Workshops and machine builders run air tools and cylinders from compressed-air mains that carry rust, water and an unsteady pressure. They need a three-piece air service unit for the pipe just before the machine: a filter, a pressure regulator with a gauge, and an oil-mist lubricator. It hangs upright in the pipe, close to a wall. An operator sets the pressure by hand, reads it at a glance, sees the water and oil levels, and adds oil while the line runs. Fitters open the bowls without tools, and nobody may be able to release one under pressure. Yearly volume is 20,000 units.

| Need | Target or limit |
|---|---|
| Connections | G1/4 in and out, in line; 50 mm gauge with G1/4 stud; bracket ring nut M36 × 1.5; oil hose G1/8 |
| Mains pressure | up to 16 bar (the mains' relief setting), proof 24 bar |
| Outlet pressure | 1 to 8 bar, at most 1 N m by hand |
| Flow | 1,500 l/min free air at 6 bar set and 10 bar mains, outlet falling at most 1.5 bar |
| Solids | 10 µm or finer |
| Water | empties itself from 3 to 16 bar, and by hand |
| Oil | mist from 120 l/min upward; refill with the line running |
| Length between port faces | at most 175 mm |
| Room from pipe axis, controls at any position | 110 mm above, 170 below, 90 in front; wall 40 behind |
| Mass | at most 1.3 kg |
| Safety | bowls held while under pressure; setting lockable with a 4 mm padlock shackle |
| Surroundings | 0 to 45 °C, coolant and solvent splashes |
| Factory cost | at most €25 |

The designer's answer:

## What 16 bar does to a small unit

Three forces set the structure.

- A bowl sealed at Ø34 is pushed off with π/4 × 34² × 1.6 = 1.45 kN.
- A joint sealed inside Ø24.6 is parted with 0.76 kN.
- A port insert sealed at Ø17.8 is pushed out with 0.40 kN.

Proof pressure adds half again. The stations stand in the order filter, regulator, lubricator, so that water is out before the regulator's valve and the added oil stays clear of its diaphragm.

## Choices that shape the unit

| Question | Taken | Weighed | Why it loses |
|---|---|---|---|
| Joining the stations | wedge bars over rails, 52 mm pitch | threaded nipples | two 10 mm spanner hexagons make 156 mm into 176, over the limit |
| Housings | moulded glass-filled polyamide, metal ports | zinc castings | three painted castings with machined bores work against both €25 and 1.3 kg |
| Bowls | zinc, with a separate sight tube | clear polycarbonate | its stress would be low (1.6 × 14.2/2.7 = 8 MPa), but solvents crack it |
| Bowl fixing | 45° bayonet | screw thread | a thread can be undone under pressure |
| Pressure sensing | diaphragm | piston with O-ring | 10 N of seal friction on the same area is 0.16 bar of error |
| Drain | float works a pilot | float lifts the valve | 16 bar holds a Ø5.6 valve with 39 N; the float lifts 0.1 N |

## Coupling from the front

The wall is 40 mm behind the pipe, so the joints must close from the front. Each joint has a front and a rear bar, drawn together by two M3 × 60 screws. Their grooves slope 1 in 5 and pull two rails together, which closes the faces on an O-ring. A 0.6 mm gap under each bar takes up tolerances.

Each rail is 22 mm long and 1.9 mm thick at its root. Half the parting force acts about 1.4 mm up: 380 × 1.4 / (22 × 1.9²/6) = 40 MPa, or 60 MPa at proof. Tightening loads the rails too, as the bars never bottom: with friction of 0.15, 140 N in each screw already puts 380 N on each rail. The screws' torque must be worked out and limited before release, with the rails' creep at 45 °C counted. Stays 2.5 mm thick run from rail to rail in each housing; in the regulator the gauge bosses interrupt them and pass the pull on.

Pipe fittings would split a plastic thread. Each line port is therefore a zinc insert whose 26 × 31 mm plate is keyed into the housing against torque, and two spring pins hold it in.

## A bowl that locks itself

Two wide and two narrow lugs key the bowl to its socket. After the 45° turn, pressure lowers it 0.9 mm onto the shelves, behind ridges about 0.65 mm high. It can't turn back until it is vented and pushed up. A sprung latch holds it when there is no pressure. A thumb draws the latch down, so no tool is needed. Two holes connect each bowl to a clear sight tube under a protective frame.

## Setting 8 bar by hand

The diaphragm's fold has a mean diameter of 27.8 mm, an area of 607 mm², so 8 bar needs 490 N. The main spring has 3.2 mm wire, 16.3 mm mean diameter and 5.5 active coils: 80,000 × 3.2⁴ / (8 × 16.3³ × 5.5) = 44 N/mm. Ten turns of an M8 screw load it by 12.5 mm, plus 0.2 mm of preload: 560 N, or 9.2 bar.

The thread is left-hand, so that turning the knob clockwise drives the nut down and raises the pressure. With friction of 0.15, thread and collar take about 0.4 N m each at 8 bar.

The poppet seals on Ø11 and slides in a Ø11 balance bore fed with outlet air. Unbalanced, 16 bar on that seat would be 152 N, which would shift the outlet by 2.5 bar.

Pulling the knob up 3 mm frees its teeth from the bonnet. A slide pushed out 8 mm grips a groove in the screw and offers a Ø4.2 eye for the padlock.

## Water out, oil in

Ten slanted vanes spin the air and throw water at the bowl wall. The air then passes inward through a 5 µm element.

The float gives about 1.2 N at the pilot pad through its lever. At 16 bar the Ø0.8 pilot seat holds the pad with 0.8 N. Air let in above the piston then opens the drain: at 3 bar, 0.3 × π × 2.9² = 8 N against a spring of 2.7 N. Unscrewing the outlet three turns opens the same valve by hand.

In the lubricator a rubber flap narrows the passage at low flow, so that a pressure difference lifts oil even then. It bends away as flow rises. Bent 70°, it leaves about 46 mm², the tightest place when the regulator's valve is wide open. A button opens a jet that sucks oil into the bowl through the G1/8 port while the line runs.

## Materials and processes at 20,000 a year

| Pieces | Material | Process | What it asks |
|---|---|---|---|
| Housings, bonnet, bars, frames, bottom plug | PA6-GF30 | injection moulding | even walls, draft, straight passages, unscrewing cores or sleeves |
| Port inserts, bowls, spring nut | zinc | die casting, then machining | draft; cut threads and seal grooves |
| Covers, lids | ABS | injection moulding | hooks that slides or windows can form |
| Knob, latches, deflector, baffle, drain cap, venturi | acetal | injection moulding | no flash on seats |
| Sight tubes, dome and drip tube | clear polyamide 12 | injection moulding, ultrasonic welding | polished tools; welding while the pieces are still dry |
| Diaphragm, flap, drain seal, pilot pad; float | NBR, in the diaphragm with a polyester fabric ply; foam | press moulding | even sections; the ply midway in the diaphragm's thickness |
| Valve stem, poppet, needle, drain parts, gauge bushes | brass C360 | turning | chamfers for seals |
| Adjusting screw | steel C10C | cold heading, rolling, then turning | grooves cut last |
| Spring plate | steel DC01 | stamping | flat outline |
| Riser | PA6 tube | sawing | stock section |
| Poppet seal; slip ring | NBR; PET | cutting with a rule die | flat outline |
| Main spring; small springs | spring steel; stainless steel 304 | coiling | room before the coils close |

The gauge, filter element, strainer, O-rings, standard screws, pins, nuts and balls are bought. The two bowls share one shell design, and all six line ports share one insert.

## Order of assembly

1. Push in and pin the port inserts. The gauge bushes are already moulded in.
2. Screw deflector, element and baffle into the filter housing.
3. Fit the regulator's plug and poppet from below, then diaphragm, slip ring, spring, screw and bonnet from above.
4. Fit the venturi with its riser, then the refill valve and the sight dome.
5. Twist the bowls in, then fit their latches, sight tubes and frames.
6. Couple the three stations, snap on covers and lids, fit the knob, and screw in the gauge.

## Check against the brief

| Target | Verdict |
|---|---|
| Connections | met: G1/4 in the line inserts and gauge bushes, M36 × 1.5 on the bonnet; the G1/8 nipple is Ø16.4 over its whole length and ends in a flat seat Ø15 for the fitting's sealing ring. At Ø12.7 it would save 6 g of zinc, but leave a flat of only Ø11.3, and the fitting would have to seal on its thread, which a parallel G thread isn't made to do |
| 16 bar, proof 24 | to be tested; rails and bayonet shelves decide |
| Outlet 1 to 8 bar | met by calculation: 0.15 to 9.2 bar of spring load |
| Knob at most 1 N m | to be tested; about 0.8 |
| 1,500 l/min, fall at most 1.5 bar | to be tested; about 0.5 bar at the regulator and 0.5 at the flap, before the shares of the element and of the diaphragm's stiff ply |
| 10 µm | met, 5 µm element |
| Drain from 3 to 16 bar, and by hand | to be tested; the pilot's margin at 16 bar is only 1.2 N against 0.8 |
| Mist from 120 l/min, refill running | to be tested; estimated start 90 l/min |
| Length 175 mm | met, 156 |
| Above 110, below 170 mm | met: 95.7 with the knob pulled, 154.2 with the bowl lowered and the drain unscrewed |
| Front 90, wall 40 mm | met: 75.4 to the gauge glass, 33.1 to the screw tips |
| Mass 1.3 kg | met, about 1.18 |
| Bowl held, setting lockable | bowl lock to be tested under pressure; padlock eye met, with only 0.1 mm all round a 4 mm shackle |
| 0 to 45 °C, splashes | to be tested. Solvents can crack polycarbonate and polysulfone, and cracked parts can burst, so dome, drip tube and sight tubes are moulded in a clear solvent-resistant polyamide, dearer than polycarbonate. The sight tube's front, 1.5 mm thick over a 5 mm channel, carries 1.6 × 5² / (2 × 1.5²) = 9 MPa, or 13 MPa at proof, where this polyamide yields near 60. Dome and sight tubes must still be proven under pressure in coolants and solvents, alcohols among them. The ABS covers and lids and the gauge's acrylic window carry no pressure, but solvents can craze them too, so they must be tested in the same liquids |
| €25 | not shown; tools, material, bought pieces and assembly must still be costed |

Three more weak spots remain. The shelves carry an estimated 35 MPa, more in sharp corners; a polyamide with more glass is the way out if proof tests fail. If the diaphragm tears, the main spring opens the valve and mains pressure reaches the machine. Plain rubber has nothing to stop a tear, so a polyester fabric ply is moulded in. The ply hardly stretches, but the fold is long enough: 3.9 mm along its middle, where the hub's full stroke of 2.7 mm asks for √(2.6² + 2.7²) = 3.7 mm. Whether the stiffer fold lets the hub make that stroke freely, and what it does to the outlet pressure, must be tested, and the diaphragm's life proven. A ply can tear too, so the instructions ask for a relief valve after the unit wherever the machine can't bear 16 bar. The foam float must keep its volume at 16 bar.

I won't release the unit until the clear parts and the diaphragm have passed these tests, the rails, shelves and bowl lock have held at proof pressure, the torque of the bars' screws is set, every other target marked "to be tested" is met, and the cost is shown to be at most €25.

design.py (build123d, millimetres) builds the pieces and their assembly, and ends with product, the parts list, where each made piece names the folder of its shop programs. Its other words: bodies: what moves as one, the first standing still; joins: how the copies of a body hold; joints: a tree, each at 0 in the pose drawn; stops: copies that meet at the end of a range; couples: gears, screws, belts and cables; followers: pushed along until they touch; springs: their two ends; order: each copy with the way it comes from, and how far; show: about six seconds of the product at work; stands: false if it is held, hung or bolted down; mounted: what a wall, door or bench holds; bends: pressed aside as the other moves; limbs: a latch, tab or flap that bends as part of its piece; yearly: how many are made in a year; spec: the ratings, loads, sizes and flows of such a product; turn: leaves its place by turning. Part 1 of 3:

FILE: design.py
"""Three-piece compressed-air service unit, G1/4: filter, regulator with gauge, oil-mist lubricator."""
import math

from build123d import *

# Heights (_Z) count from the axis of the ports.

# Modules
PITCH, AXIS_H = 52, 151
FACE_X, HALF_H = PITCH / 2, 31.5
DRAFT = 0.7
LEAN = math.tan(math.radians(DRAFT))
SIDE_X, SIDE_Y = 20.5, 24  # side plates: their inner face, and half depth
POCKET_Z, POCKET_L, POCKET_H, POCKET_DEEP = 26, 43, 7, 2.7
HOOK_Z, HOOK_Y, HOOK_W = 25.4, 17, 3.4  # where the face covers catch
RIB_X, RIB_Z = 19.8, 24.6  # where the lids catch
TIE_Z, TIE_GROOVE, TIE_DEEP = 17.5, 6.6, 4.2  # joiner screws
RAIL_ROOT, RAIL_TIP, RAIL_H, RAIL_T, WEDGE = 19.8, 22, 22, 1.9, 0.2
STAY_Z, STAY_T, FORK_L, RAIL_ROUND, TAKE_UP = 5, 2.5, 24, 0.4, 0.6  # the fork has so much room to take up tolerances
G14, G14_PITCH, PORT_DEEP = 13.16, 1.337, 12.5  # ISO 228 G1/4
G18, G18_PITCH = 9.73, 0.907  # ISO 228 G1/8
INSERT_W, INSERT_H = 31, 26
INSERT_T, INSERT_NECK, INSERT_BORE, INSERT_SPIGOT, INSERT_SEAL, INSERT_BOSS = 3.5, 18.6, 17.8, 15.4, 2.2, 23.6
PIN_DEEP, PIN_Z, PIN_D, PIN_L = 6.6, 9, 2, 16  # two spring pins hold each insert
LEAD_IN, RING_DEEP = 0.7, 1.4  # glands: the lead-in, and the middle of a ring of 1 mm cord
NOSE_L, NOSE_ANGLE = 0.7, 18  # lead-in of a spigot that takes an O-ring, ISO 3601-2
SHUT_OFF, WALL_ROUND = 4, 1.2  # lean of steel that shuts on steel, and the radius where a housing's walls meet
BORE = 10  # main passage
RING_R, RING_W = 10, 4.4  # curved passages round the centre tube
ROOF_Z = -11  # over the bowls

# Covers and joiners
COVER_W, COVER_Y, CROWN, COVER_T, BEVEL_H = 45.5, 27.5, 2, 1.8, 6.5
SQUARES = [(-4.4, 1.4, 15.5, 7.7, 4), (2, 2.4, 16.4, 8.2, 4), (9.4, 3.3, 18.2, 9.1, 5), (17.9, 4.2, 20.4, 10.2, 5)]  # x, size, top, step, count
ARROW_Z, ARROW_W, ARROW_H, ARROW_Y = -20.2, 10, 6, 28.8
LID_T, LID_D, LID_HOOK_Y = 3, 55.6, 10.2
BAR_W, BAR_Y, TIE_L, TIE_SUNK = 6.4, 27.5, 60, 0.6
BAR_T, NUT_Y, REAR_BAR_PROUD = BAR_Y - SIDE_Y - TAKE_UP, 28, 2.7

# Bowls
BOWL_D, BOWL_FOOT_D, BOWL_BORE, NECK_D, NIPPLE_D = 33.8, 32.2, 28.4, 23, 16.4
BOWL_TOP, BOWL_KNEE, BOWL_FLOOR, BOWL_END, NIPPLE_END = ROOF_Z, -115.5, -114, -119.5, -130
SOCKET_D, SEAL_Z, SEAL_ROOT, SEAL_W = 34, -15, 31.6, 2
LUG_R, LUG_WIDE, LUG_NARROW, LUG_Z, LUG_T, TWIST = 19.3, 12.8, 10, -23.8, 3.6, 45  # bayonet, keyed by its wide pair of lugs
BOWL_DROP, FLOOR_Z, PIER_Y, SLOT_TOP = 0.9, -27.3, 22.7, LUG_Z + LUG_T + 0.4
PAD_Y, PAD_W, PAD_TOP, PAD_END = 21.5, 9.8, -32, -117
LATCH_W, LATCH_TOP, THUMB_Z, LATCH_END, LATCH_PULL = 12, -29.2, -36.5, -51.2, 2.7
LIP_Z, LATCH_FLOOR, LATCH_SPRING_Y = -42, -52, 18.8
FRAME_Y, FRAME_W, FRAME_T, FRAME_DEEP, FRAME_TOP, FRAME_END = 26.5, 12.8, 1.5, 10.3, LATCH_END - LATCH_PULL, -118.6
SIGHT_SCREWS = (-58.6, -112.3)
WINDOW_Z, WINDOW_W, WINDOW_L, PRISMS, PRISM_H = -83.5, 4.8, 38.5, 11, 1.4
SIGHT_Y, SIGHT_PORTS, GLAND_D, BOSS_D, M3_DEEP = 19.5, (-65, -105), 5.9, 6.2, 6
GLASS_TOP, GLASS_END, GLASS_WALL, BACK_T, CHANNEL_W = -61.9, -109, 1.5, 1.8, 5
CHECK_Z, CHECK_BORE, CHECK_TOP, RETAINER_T = -116.5, 4.8, -107.5, 0.2  # refill check valve
CHECK_TIP = CHECK_Z - CHECK_BORE / 2 / math.tan(math.radians(59))  # its seat is a drill's cone
CHECK_BALL_Z = CHECK_TIP + 2 / math.sin(math.radians(59))
CHECK_SPRING_Z = CHECK_BALL_Z + 1.5

# Filter and float drain above the bowl's floor
COLLAR_Z, BAFFLE_THREAD, DEFLECTOR_H, VANE_H, VANE_R, VANES = -19, 12, 5, 3, 13.6, 10
ELEMENT_D, ELEMENT_BORE, ELEMENT_L = 19, 14, 26
ELEMENT_Z = COLLAR_Z - DEFLECTOR_H - ELEMENT_L
DRAIN_H, DRAIN_TAIL, DRAIN_HEX, DRAIN_LIFT, THROAT_D, THROAT_L = 16, 13, 19.05, 1.5, 5.6, 1.5  # heights from the bowl's floor, where the valve's seat is
PISTON_Z, PISTON_D, PISTON_H, ROD_D, ROD_END, CUP_DEEP = 8.5, 9, 4.5, 4.8, -6.4, 1.4
SLEEVE_D, SLEEVE_L, KNURL_L, SLEEVE_TOP = 11, 20.5, 11, -16.5
OUTLET_THREAD, OUTLET_PITCH, OUTLET_TOP, OUTLET_END, OUTLET_SLACK = 10, 0.75, -6, -22, 0.75
PULL_PIN_Z, OUTLET_TURNS = OUTLET_END - OUTLET_SLACK - 0.8, (OUTLET_SLACK + DRAIN_LIFT) / OUTLET_PITCH
PILOT_D, PILOT_TUBE, PILOT_H, PILOT_CONE, FLOAT_H, FLOAT_RISE = 0.6, 8, 36, 1.8, 32, 4.7
PIVOT_X, LEVER_L, LEVER_W, FORK_GAP = -1, 12, 4.8, 2.8
CAP_THREAD, CAP_SKIRT, CAP_T = 16, 5, 1.5

# Regulator
PANEL_D, PANEL_PITCH, PANEL_FLATS, PANEL_FROM, PANEL_TO, PANEL_TURNS = 36, 1.5, 33.6, 32, 44.5, 9
KNOB_Z, KNOB_H, KNOB_D, KNOB_WAIST, KNOB_FOOT, FLUTES, KNOB_POSE = 47.5, 39, 32.5, 31.4, 33.5, 12, 15
CAP_H, KNOB_PULL, CLAW_W, CLAW_L, CLAW_SLOT = 6.2, 3, 3.4, 5.5, 1.5
TUNNEL_Z, TUNNEL_W, TUNNEL_H, SLIDE_R = 30.3, 12.6, 5, 14.7  # the lock slide, from the knob's foot
SLIDE_W, SLIDE_H, SLIDE_WEB, SLIDE_OUT, CATCH_Y, CATCH_ROOT, LOCK_GROOVE = 12, 4.5, 2, 8, -7.4, -12.6, 6.4
BARB_R, BARB_FROM, BARB_TO, SKIRT_R, SPIGOT_H = 13.7, 0.3, 1.4, 14.85, 1.6
BARREL_D, BONNET_TOP, BONNET_ROOF, KNOB_SEAT, VENT_Z = 26.6, 70.6, 67.2, 73.5, 27.5
DOGS, DOG_R, DOG_H = 24, 10.8, KNOB_SEAT - BONNET_TOP - 0.15
BONNET_THREAD, BONNET_Z, CUP_TOP, DIAPHRAGM_Z, CHAMBER_Z = 39, 16.6, 23, 15, 10.8
BEAD_Z, SLIP_T, HUB_T, HUB_HEX = DIAPHRAGM_Z - 1.1, 1, 1.5, 15
SCREW_D, SCREW_PITCH, SCREW_HEX, TURNS, NUT_HEX = 8, 1.25, 6.5, 10, 20  # M8 left-hand
WASHER_Z = BONNET_ROOF - 1.6
NUT_Z, NUT_SPIGOT, PLATE_T, PLATE_D, PLATE_Z = WASHER_Z - 6, 7, 1.52, 24, DIAPHRAGM_Z + 0.85
NUT_TRAVEL = TURNS * SCREW_PITCH
CLIP_Z = NUT_Z - NUT_SPIGOT - NUT_TRAVEL - 0.7
SEAT_Z, POPPET_Z, POPPET_L, BALANCE_D, RELIEF_LIFT, HUB_L = -11, -12.3, 10.5, 11, 0.6, 8.5
VALVE_LIFT = DIAPHRAGM_Z - HUB_T - CHAMBER_Z  # the hub lands on the chamber's floor before the poppet reaches the plug
POPPET_ROOM = VALVE_LIFT + 0.5
PLUG_THREAD, PLUG_Z, STEM_SEAL_Z, VALVE_R = 30, -29, 9.2, 15
PLUG_FLOOR = POPPET_Z - POPPET_L - POPPET_ROOM
GAUGE_PORT_Y, GAUGE_FLOOR, GAUGE_BOSS, GAUGE_Y = 28, 14.6, 20.6, 30.4
BUSH_D, BUSH_L, BUSH_GROOVE, STAY_FLOOR = 15.8, PORT_DEEP, -6, 12
GAUGE_D, GAUGE_NECK, GAUGE_DEPTH, GAUGE_STUD, SWEEP = 50, 13.2, 31, 11, 270
DIAL_Z, DIAL_SCREWS = GAUGE_NECK + GAUGE_DEPTH - 4, [(-4.6, -16.3), (4.6, -16.3)]

# Lubricator
TOWER_Z, DOME_D, DOME_STEP, DOME_TOP, DOME_THREAD = 30, 15.6, 48.5, 63.3, 13
NEEDLE_Z, NEEDLE_L, NEEDLE_THREAD, NEEDLE_PITCH, NEEDLE_SEAL = 48.5, 13, 7, 0.75, 10.1
DRIP_Z, DRIP_TOP, DOME_ROOF, DOME_END = 11, 46.55, DOME_STEP - 1.3, TOWER_Z - 7.5
DOME_GLAND, GUIDE_GLAND, VENTURI_GLAND = 6.75, 5.3, 8.78  # radii
VENTURI_D, VENTURI_TOP, THROAT_W, FLAP_X, OIL_Y, RISER_Y, EAR_Y = 16, 6, 7.6, -2.4, 5.4, 4.5, 11.2
EAR_T, FLAP_T, FLAP_L, BALL_SEAT_Z, RISER_TOP, RISER_L = 3.2, 1.4, 10.6, -15, -19, 80
REFILL_X, GUIDE_D, GUIDE_TOP, BUTTON_D, BUTTON_Z, BUTTON_H = -14, 9, 45, 8.5, 50, 7
GUIDE_THREAD, GUIDE_Z, REFILL_PUSH, NOZZLE_Z, NOZZLE_D, SUCTION_Z = 10, 24.5, 2.2, 11.2, 7, 14
REFILL_FOOT = GUIDE_Z - 2.6
NOZZLE_L = REFILL_FOOT - REFILL_PUSH - NOZZLE_Z
SUCTION_X, SUCTION_Y, CROSS_L, CROSS_D, BUTTON_GRIP = -11.5, -8.6, 17.5, 2.5, 5.5

# Springs: wire, outside, active coils, free length, fitted length
MAIN_FIT = NUT_Z - PLATE_Z - PLATE_T
SPRINGS = {"main": (3.2, 19.5, 5.5, MAIN_FIT + 0.2, MAIN_FIT), "return": (0.8, 6, 5, 12.7, 9.7), "latch": (0.35, 3, 12, 19, 15),
           "drain": (0.5, 7, 4, 11, PISTON_Z - THROAT_L), "refill": (0.4, 4.2, 5, 9.8, 6.2), "check": (0.2, 3, 12, 6.1, 5)}

UP = (Align.CENTER, Align.CENTER, Align.MIN)
CUT = Mode.SUBTRACT


def rounded(outline):
    """A face from corners (u, v), or (u, v, corner radius)."""
    with BuildSketch() as section:
        Polygon(*[p[:2] for p in outline], align=None)
        for p in outline:
            if len(p) == 3:
                fillet(section.vertices().sort_by_distance(p[:2])[0], p[2])
    return section.sketch


def revolved(*outline):
    """A body of revolution about z from corners (r, z)."""
    with BuildPart() as body:
        with BuildSketch(Plane.XZ):
            add(rounded(outline))
        revolve()
    return body.part


def ring(bore, outside, z0, z1):
    return revolved((bore / 2, z0), (outside / 2, z0), (outside / 2, z1), (bore / 2, z1))


def pin(d, z0, z1, x=0, y=0, draft=0):
    """An upright round pin from z0 to z1, thinner toward z1 by its draft."""
    r = d / 2
    return Pos(x, y) * revolved((0, z0), (r, z0), (r - abs(z1 - z0) * math.tan(math.radians(draft)), z1), (0, z1))


def block(xs, ys, zs):
    return Solid.make_box(*[max(s) - min(s) for s in (xs, ys, zs)], Plane((min(xs), min(ys), min(zs))))


def prism(plane, outline, start, end, draft=0):
    """A polygon on the plane, extruded from start to end along the plane's normal."""
    with BuildPart() as body:
        with BuildSketch(plane.offset(start)):
            add(rounded(outline))
        extrude(amount=abs(end - start), dir=plane.z_dir * math.copysign(1, end - start), taper=draft)
    return body.part


def oblong(us, vs):
    return [(us[0], vs[0]), (us[1], vs[0]), (us[1], vs[1]), (us[0], vs[1])]


def mirrored(half):
    return half + [(-u, *rest) for u, *rest in half[::-1]]


def gland(r, mouth, way, cord):
    """Corners of an O-ring's bore from its mouth inward: the lead-in, then the ring's room."""
    return [(r + 0.35 * cord, mouth), (r, mouth + way * LEAD_IN), (r, mouth + way * gland_depth(cord))]


def nose(r, end, way):
    """Corners toward the end of a spigot that points this way along z: the rounded lead-in that opens its O-ring."""
    return [(r, end - way * NOSE_L, 0.5), (r - NOSE_L * math.tan(math.radians(NOSE_ANGLE)), end, 0.1)]


def gland_depth(cord):
    return LEAD_IN + 1.35 * cord


def kidney(start, end, z0, z1):
    """A curved, drafted passage round the centre tube, between two angles."""
    with BuildPart() as passage:
        with BuildSketch(Plane.XY.offset(z0)):
            with BuildLine():
                path = CenterArc((0, 0), RING_R, start, end - start)
            SlotArc(path, RING_W)
        extrude(amount=z1 - z0, taper=DRAFT)
    return passage.part


# ---------------------------------------------------------------- housings

def pin_holes():
    """Where the spring pins cross an insert's neck."""
    return [Pos(x, 0, -PIN_DEEP) * Rot(90, 0, 0) * pin(PIN_D, -SIDE_Y, SIDE_Y) for x in (PIN_Z, -PIN_Z)]


def insert_plate(play=0):
    x, y = INSERT_H / 2 + play, INSERT_W / 2 + play
    return prism(Plane.XY, [(*corner, 0.8) for corner in oblong((-x, x), (-y, y))], 0, -INSERT_T, 2)


def insert_room():
    """Pocket for the plate, which takes the fitting's torque, and the bore with a lead-in for the O-ring"""
    neck, bore, floor = INSERT_NECK / 2 + 0.05, INSERT_BORE / 2, -PORT_DEEP - 0.1
    return insert_plate(0.1) + revolved((0, 0), (neck + 0.14, 0), (neck, -8.8), (bore, -10), (bore, floor), (0, floor))


def make_port_insert():
    neck, body, spigot, shoulder = INSERT_NECK / 2, INSERT_BORE / 2 - 0.1, INSERT_SPIGOT / 2, INSERT_SEAL - PORT_DEEP
    with BuildPart() as insert:
        add(insert_plate())
        add(revolved((0, 0), (neck + 0.14, 0), (neck, -8.6), (body, -9.8), (body, shoulder), (spigot, shoulder), *nose(spigot, -PORT_DEEP, -1), (0, -PORT_DEEP)))
        Hole(G14 / 2)  # G1/4 port with a flat seat 20 across
        add(ring(20, 24.6, -0.7, 0), mode=CUT)  # half of the joiner's O-ring groove
        with BuildSketch(Plane.XZ):  # grooves for the spring pins
            with Locations((0, -PIN_DEEP)), GridLocations(2 * PIN_Z + 2, 0, 2, 1):
                SlotCenterToCenter(2, PIN_D + 0.1)
        extrude(amount=neck, both=True, mode=CUT)
    return insert.part


INSERT_PLACES = [Rot(0, 0, a) * Pos(FACE_X, 0, 0) * Rot(0, 90, 0) for a in (180, 0)]


def rail_recess():
    """The room round a wedge rail that the joiner's fork enters."""
    return block((FACE_X - BAR_W / 2 - 0.2, FACE_X), (RAIL_ROOT, SIDE_Y), (-FORK_L / 2 - 0.5, FORK_L / 2 + 0.5))


def hook_windows():
    with BuildPart() as windows:
        with Locations((FACE_X - 4, 0, 0)), Locations(Plane.YZ), GridLocations(2 * HOOK_Y - 4, 2 * HOOK_Z, 2, 2):
            Box(4, HOOK_W + 0.4, 2 * (FACE_X - 4 - SIDE_X))
    return windows.part


def side_plate():
    """The coupling face at +x."""
    inner = SIDE_X + SIDE_Y * LEAN
    tip = RAIL_T - WEDGE * (RAIL_TIP - RAIL_ROOT)
    with BuildPart() as plate:
        add(prism(Plane.XY, [(SIDE_X, 0), (inner, -SIDE_Y), (FACE_X, -SIDE_Y), (FACE_X, SIDE_Y), (inner, SIDE_Y)], -HALF_H, HALF_H))
        with BuildSketch(Plane.YZ.offset(FACE_X)):
            with GridLocations(0, 2 * POCKET_Z, 1, 2):
                Rectangle(POCKET_L, POCKET_H)
        extrude(amount=-POCKET_DEEP, taper=3, mode=CUT)
        with BuildSketch(Plane.XZ):
            with Locations((FACE_X, TIE_Z), (FACE_X, -TIE_Z)):
                SlotOverall(2 * TIE_DEEP, TIE_GROOVE)
        extrude(amount=SIDE_Y, both=True, mode=CUT)
        add(hook_windows(), mode=CUT)
        rail = prism(Plane.XY, [(FACE_X, RAIL_ROOT - 0.5), (FACE_X, RAIL_TIP), (FACE_X - tip, RAIL_TIP, RAIL_ROUND), (FACE_X - RAIL_T, RAIL_ROOT, RAIL_ROUND),
                                (FACE_X - 3, RAIL_ROOT), (FACE_X - 3, RAIL_ROOT - 0.5)], -RAIL_H / 2, RAIL_H / 2)
        for turn in (Rot(0, 0, 0), Rot(180, 0, 0)):
            add(turn * rail_recess(), mode=CUT)
            add(turn * rail)
        for side in (1, -1):
            add(prism(Plane.XZ, oblong((RIB_X - 0.1, inner + 1), (RIB_Z - 0.1, RIB_Z + 1.7)), 0, side * (LID_HOOK_Y + 2), DRAFT))
        with Locations((FACE_X - PORT_DEEP - 1.5, 0, 0)):  # boss round the insert
            Cylinder(INSERT_BOSS / 2, SIDE_X - FACE_X + PORT_DEEP + 2.5, rotation=(0, 90, 0), align=UP)
    return plate.part


def port_bores(inlet_to, outlet_to):
    """The main passage from each insert to these x."""
    mouth = FACE_X - PORT_DEEP
    return [Rot(0, 90, 0) * pin(BORE, start, end, draft=DRAFT) for start, end in ((-mouth, inlet_to), (mouth, outlet_to))]


def housing(body, rooms):
    """Two side plates on a body, less its rooms and those of the inserts."""
    with BuildPart() as part:
        add(body)
        with PolarLocations(0, 2):
            add(side_plate())
            for z in (STAY_Z, -STAY_Z):  # stays lead the joiners' pull straight from rail to rail
                add(prism(Plane.XZ, oblong((-SIDE_X - 1, SIDE_X + 1), (z - STAY_T / 2, z + STAY_T / 2)), 0, RAIL_TIP, 0.5))
        for room in rooms + [place * room for place in INSERT_PLACES for room in (insert_room(), *pin_holes())]:
            add(room, mode=CUT)
    return part.part


def deck(top):
    """The bayonet's floor up to this height, drafted toward front and rear."""
    crest, wall = top + 7 * LEAN, SIDE_X + 0.5
    return prism(Plane.YZ, [(-SIDE_Y, -HALF_H), (SIDE_Y, -HALF_H), (SIDE_Y, crest - SIDE_Y * LEAN), (0, crest), (-SIDE_Y, crest - SIDE_Y * LEAN)], -wall, wall)


def shelves():
    """Their outline, clear of the face covers' hooks."""
    half = mirrored([(SIDE_X + 0.5, 11.9), (18.4, 12.2), (11.7, 19), (11.5, PIER_Y)])
    return prism(Plane.XY, half + [(-x, -y) for x, y in half], -HALF_H, 0)


def beside_lug(width, side, top):
    """Fills the corner between the side plate at +x and the flank of a lug that is twisted home."""
    flank, wall = width / 2 / math.sin(math.radians(TWIST)), SIDE_X + 0.5
    return prism(Plane.XY, [(flank, 0), (wall, 0), (wall, side * (wall - flank))], -HALF_H, top) & shelves()


def bowl_socket():
    """Cup, bayonet and flow arrows of the filter and the lubricator. The bowl is pushed home and twisted;
    pressure then lowers its lugs onto the shelves, behind two ridges that keep it from turning back"""
    wall, pier = SIDE_X + 0.5, LUG_WIDE / 2 + 0.2
    waisted = [(pier, FLOOR_Z + 1), (pier, LUG_Z - BOWL_DROP - 0.2), (pier - 0.9, LUG_Z - 0.3, 1.5), (pier - 0.9, SLOT_TOP - 0.9, 1.5), (pier, SLOT_TOP)]
    with BuildPart() as socket:
        add(deck(LUG_Z - BOWL_DROP) & shelves())
        add(deck(FLOOR_Z))
        add(revolved((0, SLOT_TOP + 0.3), (SIDE_X - 1, SLOT_TOP + 0.8), (SIDE_X - 1, ROOF_Z + 2), (0, ROOF_Z + 3.5)))
        with PolarLocations(0, 2):
            add(beside_lug(LUG_NARROW + 0.4, 1, LUG_Z - 0.25))  # ridge
            add(beside_lug(LUG_WIDE + 0.1, -1, SLOT_TOP + 1))  # stop
            add(block((LUG_R + 0.4, wall), (-pier, pier), (-HALF_H, SLOT_TOP)))  # piers on all four sides tie the shelves to the cup
            add(block((SOCKET_D / 2 - 2, wall), (-pier, pier), (SLOT_TOP, ROOF_Z + 1.5)))
            add(prism(Plane.XZ, mirrored(waisted), LUG_R + 0.4, PIER_Y))
            add(prism(Plane.YZ, [(15, SLOT_TOP), (PIER_Y, SLOT_TOP), (PIER_Y, ARROW_Z + 4), (18, ROOF_Z + 0.5), (15, ROOF_Z + 0.5)], -pier - 1, pier + 1)
                & prism(Plane.XY, [(-pier - 0.1, 15), (pier + 0.1, 15), (pier, PIER_Y), (-pier, PIER_Y)], -HALF_H, 0))
            add(prism(Plane.XZ, oblong((-ARROW_W / 2 - 0.1, ARROW_W / 2 + 0.1), (ARROW_Z - ARROW_H / 2 - 0.1, ARROW_Z + ARROW_H / 2 + 0.1)), PIER_Y - 1, ARROW_Y, DRAFT))
        arrow = [(x, ARROW_Z + z) for x, z in ((-3, -1), (0.3, -1), (0.3, -2.2), (3.2, 0), (0.3, 2.2), (0.3, 1), (-3, 1))]
        for side in (1, -1):
            add(prism(Plane.XZ, arrow, side * ARROW_Y, side * (ARROW_Y - 0.4)), mode=CUT)
    return socket.part


def socket_room():
    """Sealing bore with its lead-in, and the notches for the lugs and the latch."""
    r, w, top = SOCKET_D / 2, LATCH_W / 2 + 0.6, LATCH_TOP + 0.5
    with BuildPart() as room:
        add(revolved((0, -HALF_H), (r + 0.5, -HALF_H), (r + 0.4, SLOT_TOP + 1.3), (r + 0.03, SEAL_Z - 2.5), (r - 0.09, ROOF_Z), (0, ROOF_Z)))
        for x, y in ((LUG_R + 0.4, LUG_NARROW / 2 + 0.3), (LUG_WIDE / 2 + 0.3, LUG_R + 0.4)):
            add(prism(Plane.XY, oblong((-x, x), (-y, y)), SLOT_TOP, -HALF_H, -DRAFT))
        add(prism(Plane.XZ, [(-w - 0.1, -HALF_H), (w + 0.1, -HALF_H), (w, top, 1.3), (-w, top, 1.3)], -SIDE_Y, SIDE_Y))
        with GridLocations(2 * SIDE_X - 0.2, 17, 2, 2):  # cores out the shelves' roots
            add(pin(2.4, -HALF_H, FLOOR_Z + 0.3, draft=2))
        with PolarLocations(0, 2):  # cores out the arrow pads
            add(prism(Plane.XY, oblong((-3, 3), (PIER_Y, ARROW_Y - 2)), -HALF_H, ARROW_Z + 1.2, DRAFT))
    return room.part


def web():
    return block((-SIDE_X - 0.5, SIDE_X + 0.5), (-1.25, 1.25), (0, RIB_Z - 3))


def filter_core():
    """Inlet ring and outlet tube over the filter bowl"""
    with BuildPart() as core:
        add(socket_room())
        add(pin(BAFFLE_THREAD + 3.3, ROOF_Z, COLLAR_Z, draft=DRAFT), mode=CUT)
        add(kidney(57, 303, ROOF_Z, 5.5))
        add(kidney(-35, 35, ROOF_Z, -7.3))
        add(pin(BAFFLE_THREAD, COLLAR_Z, ROOF_Z + 1))
        add(pin(10.6, ROOF_Z, 5.5, draft=DRAFT))
    return core.part


FILTER_BORES = (-RING_R, 0)


def make_filter_housing():
    with BuildPart() as body:
        add(bowl_socket())
        add(revolved((0, ROOF_Z), (14.8, ROOF_Z), (14.8, 7.8, 4), (0, 8.4)))
        add(web())
    return housing(body.part, [filter_core(), *port_bores(*FILTER_BORES)])


def valve_core():
    """Plug thread, inlet chamber, seat and stem guide of the regulator"""
    with BuildPart() as core:
        add(revolved((0, PLUG_Z), *gland(PLUG_THREAD / 2 + 1.2, PLUG_Z, 1, 1.5), (PLUG_THREAD / 2, PLUG_Z + gland_depth(1.5)), (PLUG_THREAD / 2, PLUG_Z + 10), (12.5, PLUG_Z + 10),
                     (12.35, SEAT_Z + 1.5), (6.6, SEAT_Z + 1.5), (5.9, SEAT_Z), (BALANCE_D / 2, SEAT_Z), (5.3, SEAT_Z + 0.6), (5.1, 7.5), (3.4, 7.5), (3.35, 5.2), (2.3, 5.2), (2.1, 5.8), (2.1, CHAMBER_Z), (0, CHAMBER_Z)))
        add(kidney(142, 218, SEAT_Z + 1.5, 7))
        add(kidney(-30, 30, SEAT_Z + 1.5, -7))
    return core.part


def diaphragm_core():
    """Bonnet thread, diaphragm chamber with a groove for the bead, sensing hole and the ways to the gauge ports"""
    with BuildPart() as core:
        add(revolved((0, CHAMBER_Z), (15.1, CHAMBER_Z), (15.3, DIAPHRAGM_Z - 0.3, 0.4), (16.3, DIAPHRAGM_Z - 0.3), (16.3, BEAD_Z), (18.6, BEAD_Z),
                     (18.6, BONNET_Z), (BONNET_THREAD / 2, BONNET_Z), (BONNET_THREAD / 2, CUP_TOP), (0, CUP_TOP)))
        add(kidney(-58, 58, CHAMBER_Z, 7))
        for start in (56, 255):
            add(kidney(start, start + 49, CHAMBER_Z, -6.5))
        add(pin(1.6, CHAMBER_Z, 4, x=RING_R))
    return core.part


REGULATOR_BORES = (-RING_R, 0)
BUSH_PLACES = [Rot(a, 0, 0) * Pos(0, 0, GAUGE_PORT_Y) for a in (90, -90)]
GAUGE_BUSH = [(BUSH_D / 2, -BUSH_L), (BUSH_D / 2, BUSH_GROOVE - 1), (7.4, BUSH_GROOVE - 1), (7.4, BUSH_GROOVE + 1), (BUSH_D / 2, BUSH_GROOVE + 1), (BUSH_D / 2, 0), (G14 / 2, 0), (G14 / 2, -BUSH_L)]


def make_gauge_bush():
    """Knurled and moulded in; G1/4 port"""
    return revolved(*GAUGE_BUSH)


def stay_root(edge):
    """The corners of the pockets between the stays, and those where the stays meet the bosses and the side plates"""
    x, y, z = map(abs, edge.center())
    floor = INSERT_NECK / 2 if x > FACE_X - PORT_DEEP else STAY_FLOOR - 0.1
    return BUSH_D / 2 + 0.1 < x < SIDE_X + 0.5 and floor < y < RAIL_TIP - 1 and z < STAY_Z + STAY_T / 2


def boss_root(edge):
    """Where the bosses and the lower stays leave the valve body"""
    x, y, z = edge.center()
    return abs(math.hypot(x, y) - VALVE_R) < 0.05 and -INSERT_BOSS / 2 < z < -STAY_Z


def make_regulator_housing():
    with BuildPart() as body:
        add(revolved((0, PLUG_Z), (18.8, PLUG_Z), (18.8, PLUG_Z + 3), (17.6, PLUG_Z + 12), (VALVE_R, PLUG_Z + 14), (VALVE_R, 7), (18, 8), (18.4, 11), (22.2, 12.5), (22.2, CUP_TOP - 0.2),
                     (BONNET_THREAD / 2, CUP_TOP), (0, CUP_TOP)))
        Cylinder(INSERT_BOSS / 2, 2 * SIDE_X, rotation=(0, 90, 0))
        Box(2 * SIDE_X + 1, 2 * STAY_FLOOR, 2 * STAY_Z)  # level floors between the stays
        with PolarLocations(0, 2):
            add(Rot(90, 0, -90) * pin(GAUGE_BOSS + 0.2, 0, GAUGE_PORT_Y, draft=DRAFT))
            add(block((14, SIDE_X + 0.5), (-1.25, 1.25), (PLUG_Z, DIAPHRAGM_Z)))
    way, floor = RING_R - GAUGE_PORT_Y, GAUGE_FLOOR - GAUGE_PORT_Y
    port = revolved((0, way), (1.5, way), (1.6, floor), (5.75, floor), (5.8, -BUSH_L), *GAUGE_BUSH[:-2], (0, 0))
    ports = [place * port for place in BUSH_PLACES]
    part = housing(body.part, [valve_core(), diaphragm_core(), *port_bores(*REGULATOR_BORES), *ports])
    return fillet(part.edges().filter_by(lambda edge: stay_root(edge) or boss_root(edge)), WALL_ROUND)


def venturi_core():
    """Venturi seat, oil way and suction way over the oil bowl"""
    r = VENTURI_D / 2
    with BuildPart() as core:
        add(socket_room())
        add(revolved((0, ROOF_Z), *gland(VENTURI_GLAND, ROOF_Z, 1, 1), (r + 0.25, ROOF_Z + gland_depth(1)), (r + 0.05, VENTURI_TOP + 1), (0, VENTURI_TOP + 1)), rotation=(0, 0, 60))
        add(pin(1.6, VENTURI_TOP, DRIP_Z, y=OIL_Y))
        add(pin(4.2, ROOF_Z, VENTURI_TOP, SUCTION_X + 1.3, SUCTION_Y + 0.5, DRAFT))
        add(pin(2.8, VENTURI_TOP - 1, SUCTION_Z + 1.5, SUCTION_X + 0.9, SUCTION_Y + 0.5, DRAFT))
        for y in (EAR_Y, -EAR_Y):
            add(pin(1.85, ROOF_Z, ROOF_Z + 8.5, y=y, draft=0.5))
    return core.part


def dome_core():
    """Socket of the sight dome"""
    r = DOME_THREAD / 2
    return revolved((0, TOWER_Z), *gland(DOME_GLAND, TOWER_Z, -1, 1), (r, TOWER_Z - gland_depth(1)), (r, DOME_END - 1), (5.9, DOME_END - 1), (5.75, DRIP_Z), (3, DRIP_Z), (3, DRIP_Z + 1),
                    (2.32, DRIP_Z + 1), (2.32, DRIP_Z + 2.6), (1.4, DRIP_Z + 2.6), (1.3, VENTURI_TOP + 1), (0, VENTURI_TOP + 1))


def refill_core():
    """Socket of the refill valve, and the hole that feeds its nozzle"""
    r = GUIDE_THREAD / 2
    socket = revolved((0, TOWER_Z), *gland(GUIDE_GLAND, TOWER_Z, -1, 1), (r, TOWER_Z - gland_depth(1)), (r, GUIDE_Z - 0.5), (4.4, GUIDE_Z - 0.5), (4.3, NOZZLE_Z + 7.5),
                      (NOZZLE_D / 2, NOZZLE_Z + 6.5), (NOZZLE_D / 2, NOZZLE_Z), (2.9, NOZZLE_Z), (2.9, NOZZLE_Z - 0.7), (0, NOZZLE_Z - 0.7))
    return Pos(REFILL_X, 0) * (socket + pin(1.5, NOZZLE_Z, 4, x=2.1, draft=0.5))


LUBRICATOR_BORES = (-5, 5)
CROSS_WAY = Pos(SUCTION_X - 0.3, -CROSS_L, SUCTION_Z) * Rot(90, 0, 0)


def make_lubricator_housing():
    with BuildPart() as body:
        add(bowl_socket())
        add(revolved((0, ROOF_Z), (10.8, ROOF_Z), (10.8, 6.5), (8.3, DRIP_Z - 0.5), (9.3, TOWER_Z), (0, TOWER_Z)))
        Cylinder(BORE / 2 + 2.2, 2 * (FACE_X - PORT_DEEP), rotation=(0, 90, 0))  # wall of the main passage
        add(Pos(REFILL_X, 0) * revolved((0, 0), (5.6, 0), (5.6, NOZZLE_Z + 5), (7.7, GUIDE_Z), (7.7, TOWER_Z), (0, TOWER_Z)))
        add(web())
        add(block((-SIDE_X - 0.5, -5), (-3, 3), (RIB_Z - 4, TOWER_Z)))
        add(prism(Plane.XZ, [(SUCTION_X + x, z) for x, z in ((-2.9, ROOF_Z), (5.2, ROOF_Z), (5.2, 6.5), (3.9, 8), (3.9, SUCTION_Z + 3.3), (-2.9, SUCTION_Z + 3.3))], 0, 13.5, DRAFT))
        for side in (1, -1):
            add(prism(Plane.XZ, oblong((-2.6, 2.6), (ROOF_Z, ROOF_Z + 10.5)), 0, side * (EAR_Y + 2.6), DRAFT))
        add(CROSS_WAY * pin(6.3, -CROSS_L, 0, draft=DRAFT))
    cross = CROSS_WAY * pin(CROSS_D, 0, 1 - CROSS_L, draft=0.5)  # joins the suction way to the nozzle; a welded plug shuts it
    return housing(body.part, [venturi_core(), dome_core(), refill_core(), cross, *port_bores(*LUBRICATOR_BORES)])


# ---------------------------------------------------------------- covers and joiners

def cover_skin(back):
    """The crowned face with its two bevels, set back by so much, as a solid down to the side plates."""
    w, y = COVER_W / 2, back - COVER_Y
    with BuildPart() as skin:
        with BuildSketch():
            with BuildLine():
                ThreePointArc((-w, y), (0, y - CROWN), (w, y))
                Polyline((w, y), (w, -SIDE_Y), (-w, -SIDE_Y), (-w, y))
            make_face()
        extrude(amount=HALF_H, both=True)
        for s in (1, -1):
            add(prism(Plane.YZ, [(y - 0.3, s * HALF_H), (y - 2 * CROWN + 0.3, s * (HALF_H - 2 * BEVEL_H)), (y - 2 * CROWN, s * HALF_H)], -w, w), mode=CUT)
    return skin.part


def cover_hollow():
    return cover_skin(COVER_T) & block((0.1 - SIDE_X, SIDE_X - 0.1), (0, -2 * COVER_Y), (-HALF_H, HALF_H))


def make_face_cover(gauge=False):
    x = SIDE_X - 0.1
    hook = [(x - 2, -COVER_Y), (x, -COVER_Y), (x, -HOOK_Y), (x + 0.75, -HOOK_Y), (x + 0.75, 0.5 - HOOK_Y), (x - 0.1, 2.8 - HOOK_Y), (x - 2, 2.8 - HOOK_Y)]
    with BuildPart() as cover:
        add(cover_skin(0))
        with BuildSketch(Plane.XZ):
            for across, size, top, step, count in SQUARES:
                with Locations([(across, top - k * step) for k in range(count)]):
                    RectangleRounded(size, size, 0.25)
        extrude(amount=COVER_Y + CROWN, mode=CUT)
        add(cover_skin(0.5))
        add(prism(Plane.XZ, oblong((-COVER_W / 2, COVER_W / 2), (-HALF_H, HALF_H)), SIDE_Y, COVER_Y + 2 * CROWN, DRAFT), mode=Mode.INTERSECT)
        add(cover_hollow(), mode=CUT)
        for z in (HOOK_Z, -HOOK_Z):
            add(claw := prism(Plane.XY, hook, z - HOOK_W, z + HOOK_W) & prism(Plane.XZ, oblong((x - 1.15, x + 2), (z - HOOK_W / 2 - 0.1, z + HOOK_W / 2 + 0.1)), COVER_Y, 0, DRAFT))
            add(claw.mirror(Plane.YZ))
        with BuildSketch(Plane.XZ):
            if gauge:
                Circle(GAUGE_BOSS / 2 + 0.4)
            else:
                with Locations((0, ARROW_Z)):
                    Rectangle(ARROW_W + 0.5, ARROW_H + 0.5)
        extrude(amount=COVER_Y + CROWN + 1, mode=CUT)
    return cover.part


def make_gauge_cover():
    return make_face_cover(gauge=True)


def make_filter_lid(*openings):
    x, z = RIB_X - 0.2, RIB_Z - 0.1 - HALF_H
    hook = [(x - 2, 1), (x, 1), (x, z), (x + 0.7, z), (x + 0.7, z - 0.2), (x - 0.1, z - 1.4), (x - 2, z - 1.4)]
    with BuildPart() as lid:
        with BuildSketch():
            Rectangle(COVER_W, LID_D)
        extrude(amount=LID_T, taper=1.5)
        Box(2 * x, LID_D - 4, 2, mode=CUT)
        with PolarLocations(0, 2):
            add(prism(Plane.XY, oblong((-12, 12), (LID_D / 2 - 3.4, LID_D / 2 - 1.9)), 1, -2, 2))  # locates it between the face covers
            for y in (LID_HOOK_Y, -LID_HOOK_Y):
                add(prism(Plane.XZ, hook, -FACE_X, FACE_X) & prism(Plane.XY, oblong((x - 1.1, x + 2), (y - HOOK_W / 2, y + HOOK_W / 2)), 1, -10, DRAFT))
        for opening in openings:
            add(opening, mode=CUT)
    return lid.part


def make_regulator_lid():
    return make_filter_lid(pin(PANEL_D + 1, 1, LID_T))


def make_lubricator_lid():
    return make_filter_lid(pin(DOME_D + 0.8, 1, LID_T), pin(GUIDE_D + 0.8, 1, LID_T, x=REFILL_X), block((REFILL_X, 0), (-2.5, 2.5), (1, LID_T)))


def joiner_bar(proud=0):
    """Lies along x with its face on z = 0. Its fork draws two wedge rails together."""
    tip, root = BAR_Y - RAIL_ROOT - TAKE_UP, BAR_Y - RAIL_TIP - TAKE_UP
    mouth, floor = (RAIL_T - WEDGE * (BAR_Y - z - RAIL_ROOT) for z in (tip, root))
    half = [(BAR_W, -tip - 1), (BAR_W, -tip), (mouth, -tip, RAIL_ROUND), (floor, -root, RAIL_ROUND)]
    with BuildPart() as bar:
        add(prism(Plane.XY, oblong((-HALF_H, HALF_H), (-BAR_W / 2, BAR_W / 2)), -BAR_T, proud, DRAFT))
        add(prism(Plane.XY, oblong((-FORK_L / 2, FORK_L / 2), (-BAR_W / 2, BAR_W / 2)), -BAR_T, -tip, DRAFT))
        add(prism(Plane.YZ, mirrored(half), -FORK_L / 2, FORK_L / 2), mode=CUT)
        for x in (TIE_Z, -TIE_Z):
            add(pin(BAR_W - 0.2, -BAR_T, -BAR_T - 2.8, x))
            add(pin(3.2, proud, -tip, x), mode=CUT)
    return bar.part


def make_front_bar():
    with BuildPart() as bar:
        add(joiner_bar())
        with GridLocations(2 * TIE_Z, 0, 2, 1):
            add(revolved((0, 0), (2.85, 0), (2.85, -0.1 - TIE_SUNK), (0, -2.95 - TIE_SUNK)), mode=CUT)
    return bar.part


def make_rear_bar():
    with BuildPart() as bar:
        add(joiner_bar(REAR_BAR_PROUD))
        with Locations((0, 0, NUT_Y - BAR_Y)), GridLocations(2 * TIE_Z, 0, 2, 1):
            Box(5.7, BAR_W, 4, align=UP, mode=CUT)  # holds the nut by its flats
        for span in ((2 - HALF_H, -TIE_Z - 4.5), (-FORK_L / 2, FORK_L / 2), (TIE_Z + 4.5, HALF_H - 2)):  # cores it out
            add(prism(Plane.XY, oblong(span, (-1.2, 1.2)), REAR_BAR_PROUD, -1, 2), mode=CUT)
    return bar.part


# ---------------------------------------------------------------- bowls

def bowl_bore(floor):
    return revolved((0, BOWL_TOP), (BOWL_BORE / 2, BOWL_TOP), (BOWL_BORE / 2 + (floor - BOWL_TOP) * 0.011, floor, 3.3), (0, floor))


def latch_slot():
    """T-slot for the latch's foot"""
    return prism(Plane.XY, oblong((-4.15, 4.15), (1.6 - PAD_Y, -17.2)), LATCH_FLOOR, LUG_Z, -0.55)


def to_front(z):
    return Pos(0, 0, z) * Rot(90, 0, 0)


def bowl_shell():
    """What both bowls share: shell, bayonet lugs, latch guide and the pad for the sight glass."""
    r = BOWL_D / 2
    with BuildPart() as bowl:
        add(revolved((0, BOWL_TOP), (r - 0.6, BOWL_TOP), (r - 0.12, BOWL_TOP - 1.2), (r, LUG_Z), (BOWL_FOOT_D / 2, BOWL_KNEE + 6), (0, BOWL_KNEE + 6)))
        with BuildSketch(Plane.XZ):
            with BuildLine():
                knee = RadiusArc((BOWL_FOOT_D / 2, BOWL_KNEE + 6), (NECK_D / 2, BOWL_KNEE), 6.3)
                Polyline(knee @ 1, (NECK_D / 2 - 0.2, BOWL_END + 0.8), (NECK_D / 2 - 1, BOWL_END), (0, BOWL_END), (0, BOWL_KNEE + 6), knee @ 0)
            make_face()
        revolve()
        with BuildSketch(Plane.XY.offset(LUG_Z)):
            Rectangle(2 * LUG_R + 1, LUG_NARROW, rotation=TWIST)
            Rectangle(2 * LUG_R + 1, LUG_WIDE, rotation=90 + TWIST)
            Circle(LUG_R, mode=Mode.INTERSECT)
        extrude(amount=LUG_T, taper=2)
        add(prism(Plane.XZ, oblong((-LATCH_W / 2 - 0.2, LATCH_W / 2 + 0.2), (FRAME_TOP + 0.1, PAD_TOP + 0.2)), 13, PAD_Y, 1.3))
        add(prism(Plane.XZ, oblong((-PAD_W / 2 - 0.1, PAD_W / 2 + 0.1), (PAD_END - 0.1, LATCH_FLOOR)), 9, SIGHT_Y, 1.3))
        add(latch_slot(), mode=CUT)
        add(block((-2.9, 2.9), (-PAD_Y, -19), (LIP_Z, PAD_TOP + 1)), mode=CUT)
        add(block((-4.3, 4.3), (-PAD_Y, -19), (LATCH_FLOOR, LIP_Z)), mode=CUT)
        with BuildSketch(Plane.XZ.offset(SIGHT_Y)):  # cores out the pad
            with Locations((0, sum(SIGHT_PORTS) / 2)):
                SlotOverall(SIGHT_PORTS[0] - SIGHT_PORTS[1] - 2 * GLAND_D, 4.5, rotation=90)
        extrude(amount=-3, taper=3, mode=CUT)
        for z in SIGHT_PORTS:  # glands of the sight glass's O-rings
            add(to_front(z) * revolved((0, SIGHT_Y), *gland(GLAND_D / 2, SIGHT_Y, -1, 1.5), (0, SIGHT_Y - gland_depth(1.5))), mode=CUT)
        for z in SIGHT_SCREWS:  # bosses with cast holes for thread-forming M3 screws
            add(to_front(z) * pin(BOSS_D, SIGHT_Y, PAD_Y, draft=1))
            add(to_front(z) * pin(2.75, PAD_Y, PAD_Y - M3_DEEP, draft=0.7), mode=CUT)
    return bowl.part


def machined(casting):
    """A bowl with its seal groove and the two ports of the sight glass."""
    with BuildPart() as bowl:
        add(casting)
        add(ring(SEAL_ROOT, BOWL_D + 1, SEAL_Z - SEAL_W / 2, SEAL_Z + SEAL_W / 2), mode=CUT)
        for z in SIGHT_PORTS:
            add(to_front(z) * pin(2, 10, SIGHT_Y), mode=CUT)
    return bowl.part


def filter_bowl_casting():
    with BuildPart() as bowl:
        add(bowl_shell())
        add(bowl_bore(BOWL_FLOOR), mode=CUT)
        with GridLocations(8, DRAIN_HEX + 5.3, 2, 2):  # keys that hold the drain's hexagon
            add(prism(Plane.XY, oblong((-1, 1), (-2.5, 2.5)), BOWL_FLOOR - 0.5, BOWL_FLOOR + 4, 2))
        add(pin(17.2, BOWL_FLOOR, BOWL_FLOOR - 1.2), mode=CUT)  # gland of the drain's O-ring
        add(pin(13.3, BOWL_END, BOWL_FLOOR, draft=-2), mode=CUT)
    return bowl.part


def make_filter_bowl():
    return machined(filter_bowl_casting())


def oil_bowl_casting():
    with BuildPart() as bowl:
        add(bowl_shell())
        add(bowl_bore(BOWL_FLOOR), mode=CUT)
        add(pin(18, BOWL_FLOOR, CHECK_Z, draft=5), mode=CUT)
        add(revolved((0, NIPPLE_END), (NIPPLE_D / 2 - 0.1, NIPPLE_END, 0.6), (NIPPLE_D / 2 + 0.1, BOWL_END), (4.6, CHECK_Z), (4.3, CHECK_TOP), (0, CHECK_TOP)))
        add(revolved((0, NIPPLE_END), (G18 / 2, NIPPLE_END), (G18 / 2, NIPPLE_END + 8.5), (4.4, NIPPLE_END + 8.5), (4.4, NIPPLE_END + 10), (0.9, NIPPLE_END + 11.7), (0.9, CHECK_Z - 0.3),
                     (1.9, CHECK_Z + 0.3), (2.1, CHECK_TOP), (0, CHECK_TOP)), mode=CUT)  # G1/8 refill port with a flat seat 15 across
    return bowl.part


def make_oil_bowl():
    return machined(oil_bowl_casting()) - revolved((0, CHECK_TIP), (CHECK_BORE / 2, CHECK_Z), (CHECK_BORE / 2, CHECK_TOP), (0, CHECK_TOP))


def retainer_outline():
    tip = CHECK_BORE / 2 + 0.05
    return [tuple((Rot(0, 0, 120 * k) * Pos(x, y)).position)[:2] for k in range(3) for x, y in ((tip, -0.6), (tip, 0.6), (0.35, 0.6))]


def make_ball_retainer():
    """A push-in star whose three barbs bite into the bore"""
    return prism(Plane.XY, retainer_outline(), 0, RETAINER_T)

def make_latch():
    back, w = PAD_Y + 0.2, LATCH_W / 2
    with BuildPart() as latch:
        add(revolved((0, THUMB_Z), (24.8, THUMB_Z), (23.6, THUMB_Z - 4), (23.8, LATCH_END + 7), (24.8, LATCH_END + 2.6), (25.8, LATCH_END + 2.2, 0.6), (25.8, LATCH_END, 0.6), (0, LATCH_END)))
        for k, r in enumerate((24.6, 24.1, 23.6, 23.6, 23.7, 23.8, 24.3)):  # thumb ribs
            with Locations((0, 0, THUMB_Z - 0.7 - 1.75 * k)):
                Torus(r, 0.6)
        add(block((-w, w), (-back, -30), (LATCH_END, 0)), mode=Mode.INTERSECT)
        add(prism(Plane.XZ, [(-w, THUMB_Z), (w, THUMB_Z), (w, LATCH_TOP - 0.5), (w - 0.5, LATCH_TOP), (0.5 - w, LATCH_TOP), (-w, LATCH_TOP - 0.5)], back, back + 1.7))  # the bolt
        add(prism(Plane.XZ, oblong((-2.7, 2.7), (LIP_Z - 1.3, LIP_Z + 7)), back, 17.5, DRAFT))  # T-foot
        add(block((-4.05, 4.05), (-18.3, 1.7 - PAD_Y), (LIP_Z, LIP_Z + 6.9)))
        add(block((-4.05, 4.05), (-18.3, -back), (LIP_Z - 1.3, LIP_Z)))
        add(block((-1.65, 1.65), (-17, -LATCH_SPRING_Y - 1.65), (LIP_Z - 2, LATCH_FLOOR + SPRINGS["latch"][4])), mode=CUT)
    return latch.part


def sight_outline(half_width, inset=0):
    """Along x about the middle of the window."""
    return oblong((GLASS_END - WINDOW_Z + inset, GLASS_TOP - WINDOW_Z - inset), (-half_width, half_width))


def make_sight_glass():
    """Welded to the reflector it is a closed tube, in which the level stands."""
    thick = FRAME_Y - FRAME_T - SIGHT_Y - BACK_T
    with BuildPart() as glass:
        add(prism(Plane.XY, sight_outline(PAD_W / 2 - 0.1), 0, thick, DRAFT))
        add(prism(Plane.XY, sight_outline(CHANNEL_W / 2, GLASS_WALL), 0, thick - GLASS_WALL, 1), mode=CUT)
    return glass.part


def make_reflector():
    """The back of the sight tube: a row of bright pyramids, which the liquid dims."""
    step, tongue, spigot, tip = WINDOW_L / PRISMS, 0.6, 3.55 / 2, 0.2 - gland_depth(1.5)
    with BuildPart() as reflector:
        add(prism(Plane.XY, sight_outline(PAD_W / 2 - 0.1), 0, -BACK_T, DRAFT))
        add(prism(Plane.XY, sight_outline(CHANNEL_W / 2 - 0.05, GLASS_WALL + 0.05), 0, tongue, 1))  # locates the glass for welding
        with BuildSketch(Plane.XY.offset(tongue)):
            with GridLocations(step, 0, PRISMS, 1):
                Rectangle(step - 0.1, step - 0.1)
        extrude(amount=PRISM_H, taper=48)
        for z in SIGHT_PORTS:  # spigots for the O-rings
            add(pin(GLAND_D - 0.2, -BACK_T, -BACK_T - LEAD_IN, z - WINDOW_Z))
            add(Pos(z - WINDOW_Z, 0, -BACK_T) * revolved((0, 0), (spigot, 0), *nose(spigot, tip, -1), (0, tip)))
            add(pin(1.4, tongue + PRISM_H, -BACK_T - gland_depth(1.5), z - WINDOW_Z), mode=CUT)
    return reflector.part


def frame_mouth():
    """The frame's open end, under the wall on which the latch stops; flared for the mould's shut-off"""
    top, w = FRAME_TOP - WINDOW_Z, PAD_W / 2 + 0.15
    return prism(Plane.XY, oblong((top - 2.5, top + 1), (-w, w)), PAD_Y - FRAME_Y, -FRAME_DEEP, -SHUT_OFF)


def make_sight_frame():
    top, end, w = FRAME_TOP - WINDOW_Z, FRAME_END - WINDOW_Z, FRAME_W / 2
    with BuildPart() as frame:
        add(prism(Plane.XY, [(end, -w, 1.6), (top, -w), (top, w), (end, w, 1.6)], -FRAME_DEEP, 0, DRAFT))
        fillet(frame.edges().group_by(Axis.Z)[-1], 1)
        add(prism(Plane.XY, oblong((PAD_END - WINDOW_Z - 0.2, top - 2), (-PAD_W / 2 - 0.1, PAD_W / 2 + 0.1)), -FRAME_T, -FRAME_DEEP - 1, -DRAFT), mode=CUT)
        add(frame_mouth(), mode=CUT)
        for z in SIGHT_SCREWS:  # the screws clamp through these
            add(pin(BOSS_D, -FRAME_T, PAD_Y - FRAME_Y, z - WINDOW_Z, draft=1))
        with BuildSketch():
            RectangleRounded(WINDOW_L, WINDOW_W, 0.5)
            with Locations([(z - WINDOW_Z, 0) for z in SIGHT_SCREWS]):
                Circle(1.6)
        extrude(amount=-FRAME_DEEP, mode=CUT)
    return frame.part


# ---------------------------------------------------------------- filter

def vane_section():
    return [(-2.4, 0), (-0.9, 0), (2.4, VANE_H), (0.9, VANE_H)]


def make_deflector():
    with BuildPart() as deflector:
        with PolarLocations(0, VANES):
            add(prism(Plane.YZ, vane_section(), 8, VANE_R + 1))
        add(pin(2 * VANE_R, 0, VANE_H), mode=Mode.INTERSECT)
        add(revolved((6.2, -2), (ELEMENT_BORE / 2 - 0.1, -2), (ELEMENT_BORE / 2 - 0.1, 0), (ELEMENT_D / 2, 0), (ELEMENT_D / 2, VANE_H), (ELEMENT_D / 2 - 0.2, DEFLECTOR_H), (6.1, DEFLECTOR_H)))
    return deflector.part


def make_baffle():
    """Its hollow stem screws into the housing and clamps element and deflector."""
    top, r = ROOF_Z - ELEMENT_Z, BAFFLE_THREAD / 2
    with BuildPart() as baffle:
        add(revolved((0, -2), (8.5, -2), (10.5, -5), (12.3, -5), (12.3, -4), (ELEMENT_D / 2, 0), (ELEMENT_BORE / 2 - 0.1, 0), (ELEMENT_BORE / 2 - 0.1, 1.5), (r, 1.5), (r, top), (4.45, top), (4, 1), (0, 1)))
        with BuildSketch(Plane.YZ):
            with Locations((0, ELEMENT_L / 2)):
                SlotOverall(ELEMENT_L - 6, 5.5, rotation=90)
        extrude(amount=r + 1, both=True, mode=CUT)
        add(block((-0.8, 0.8), (-9, 9), (-2, -5)))  # finger grip
    return baffle.part


# Turned pieces of the drain: (r, z) up the outside, then down the bore
HEX_TOP, PISTON_TOP, PISTON_SEAL, STEM_END = DRAIN_H - 7.5, PISTON_Z + PISTON_H, PISTON_Z + PISTON_H / 2, PULL_PIN_Z - 2
DRAIN_BODY = [(G14 / 2 - 0.9, -DRAIN_TAIL), (G14 / 2, 0.9 - DRAIN_TAIL), (G14 / 2, 0), (9.4, 0), (11.2, 1.1), (11.2, HEX_TOP), (CAP_THREAD / 2, HEX_TOP), (CAP_THREAD / 2, DRAIN_H),
              *gland(6.5, DRAIN_H, -1, 1), (PISTON_D / 2 + 0.25, DRAIN_H - gland_depth(1)), (PISTON_D / 2, PISTON_TOP + 0.3), (PISTON_D / 2, PISTON_Z - DRAIN_LIFT), (3.75, PISTON_Z - DRAIN_LIFT),
              (3.75, THROAT_L), (THROAT_D / 2, THROAT_L), (THROAT_D / 2, 0), (4.65, 0), (4.65, OUTLET_TOP + 1.5), (OUTLET_THREAD / 2, OUTLET_TOP + 1.5), (OUTLET_THREAD / 2, -DRAIN_TAIL)]
DRAIN_STEM = [(0, STEM_END), (1.5, STEM_END), (1.5, -12.5), (2.8, -11.2), (2.8, -CUP_DEEP - 1.8), (4.2, -CUP_DEEP - 0.8), (4.2, 0), (3.7, 0), (3.7, -CUP_DEEP),
              (2, -CUP_DEEP), (2, ROD_END - 1.2), (1.65, ROD_END - 1.2), (1.65, ROD_END - 3.4), (0, ROD_END - 4.4)]
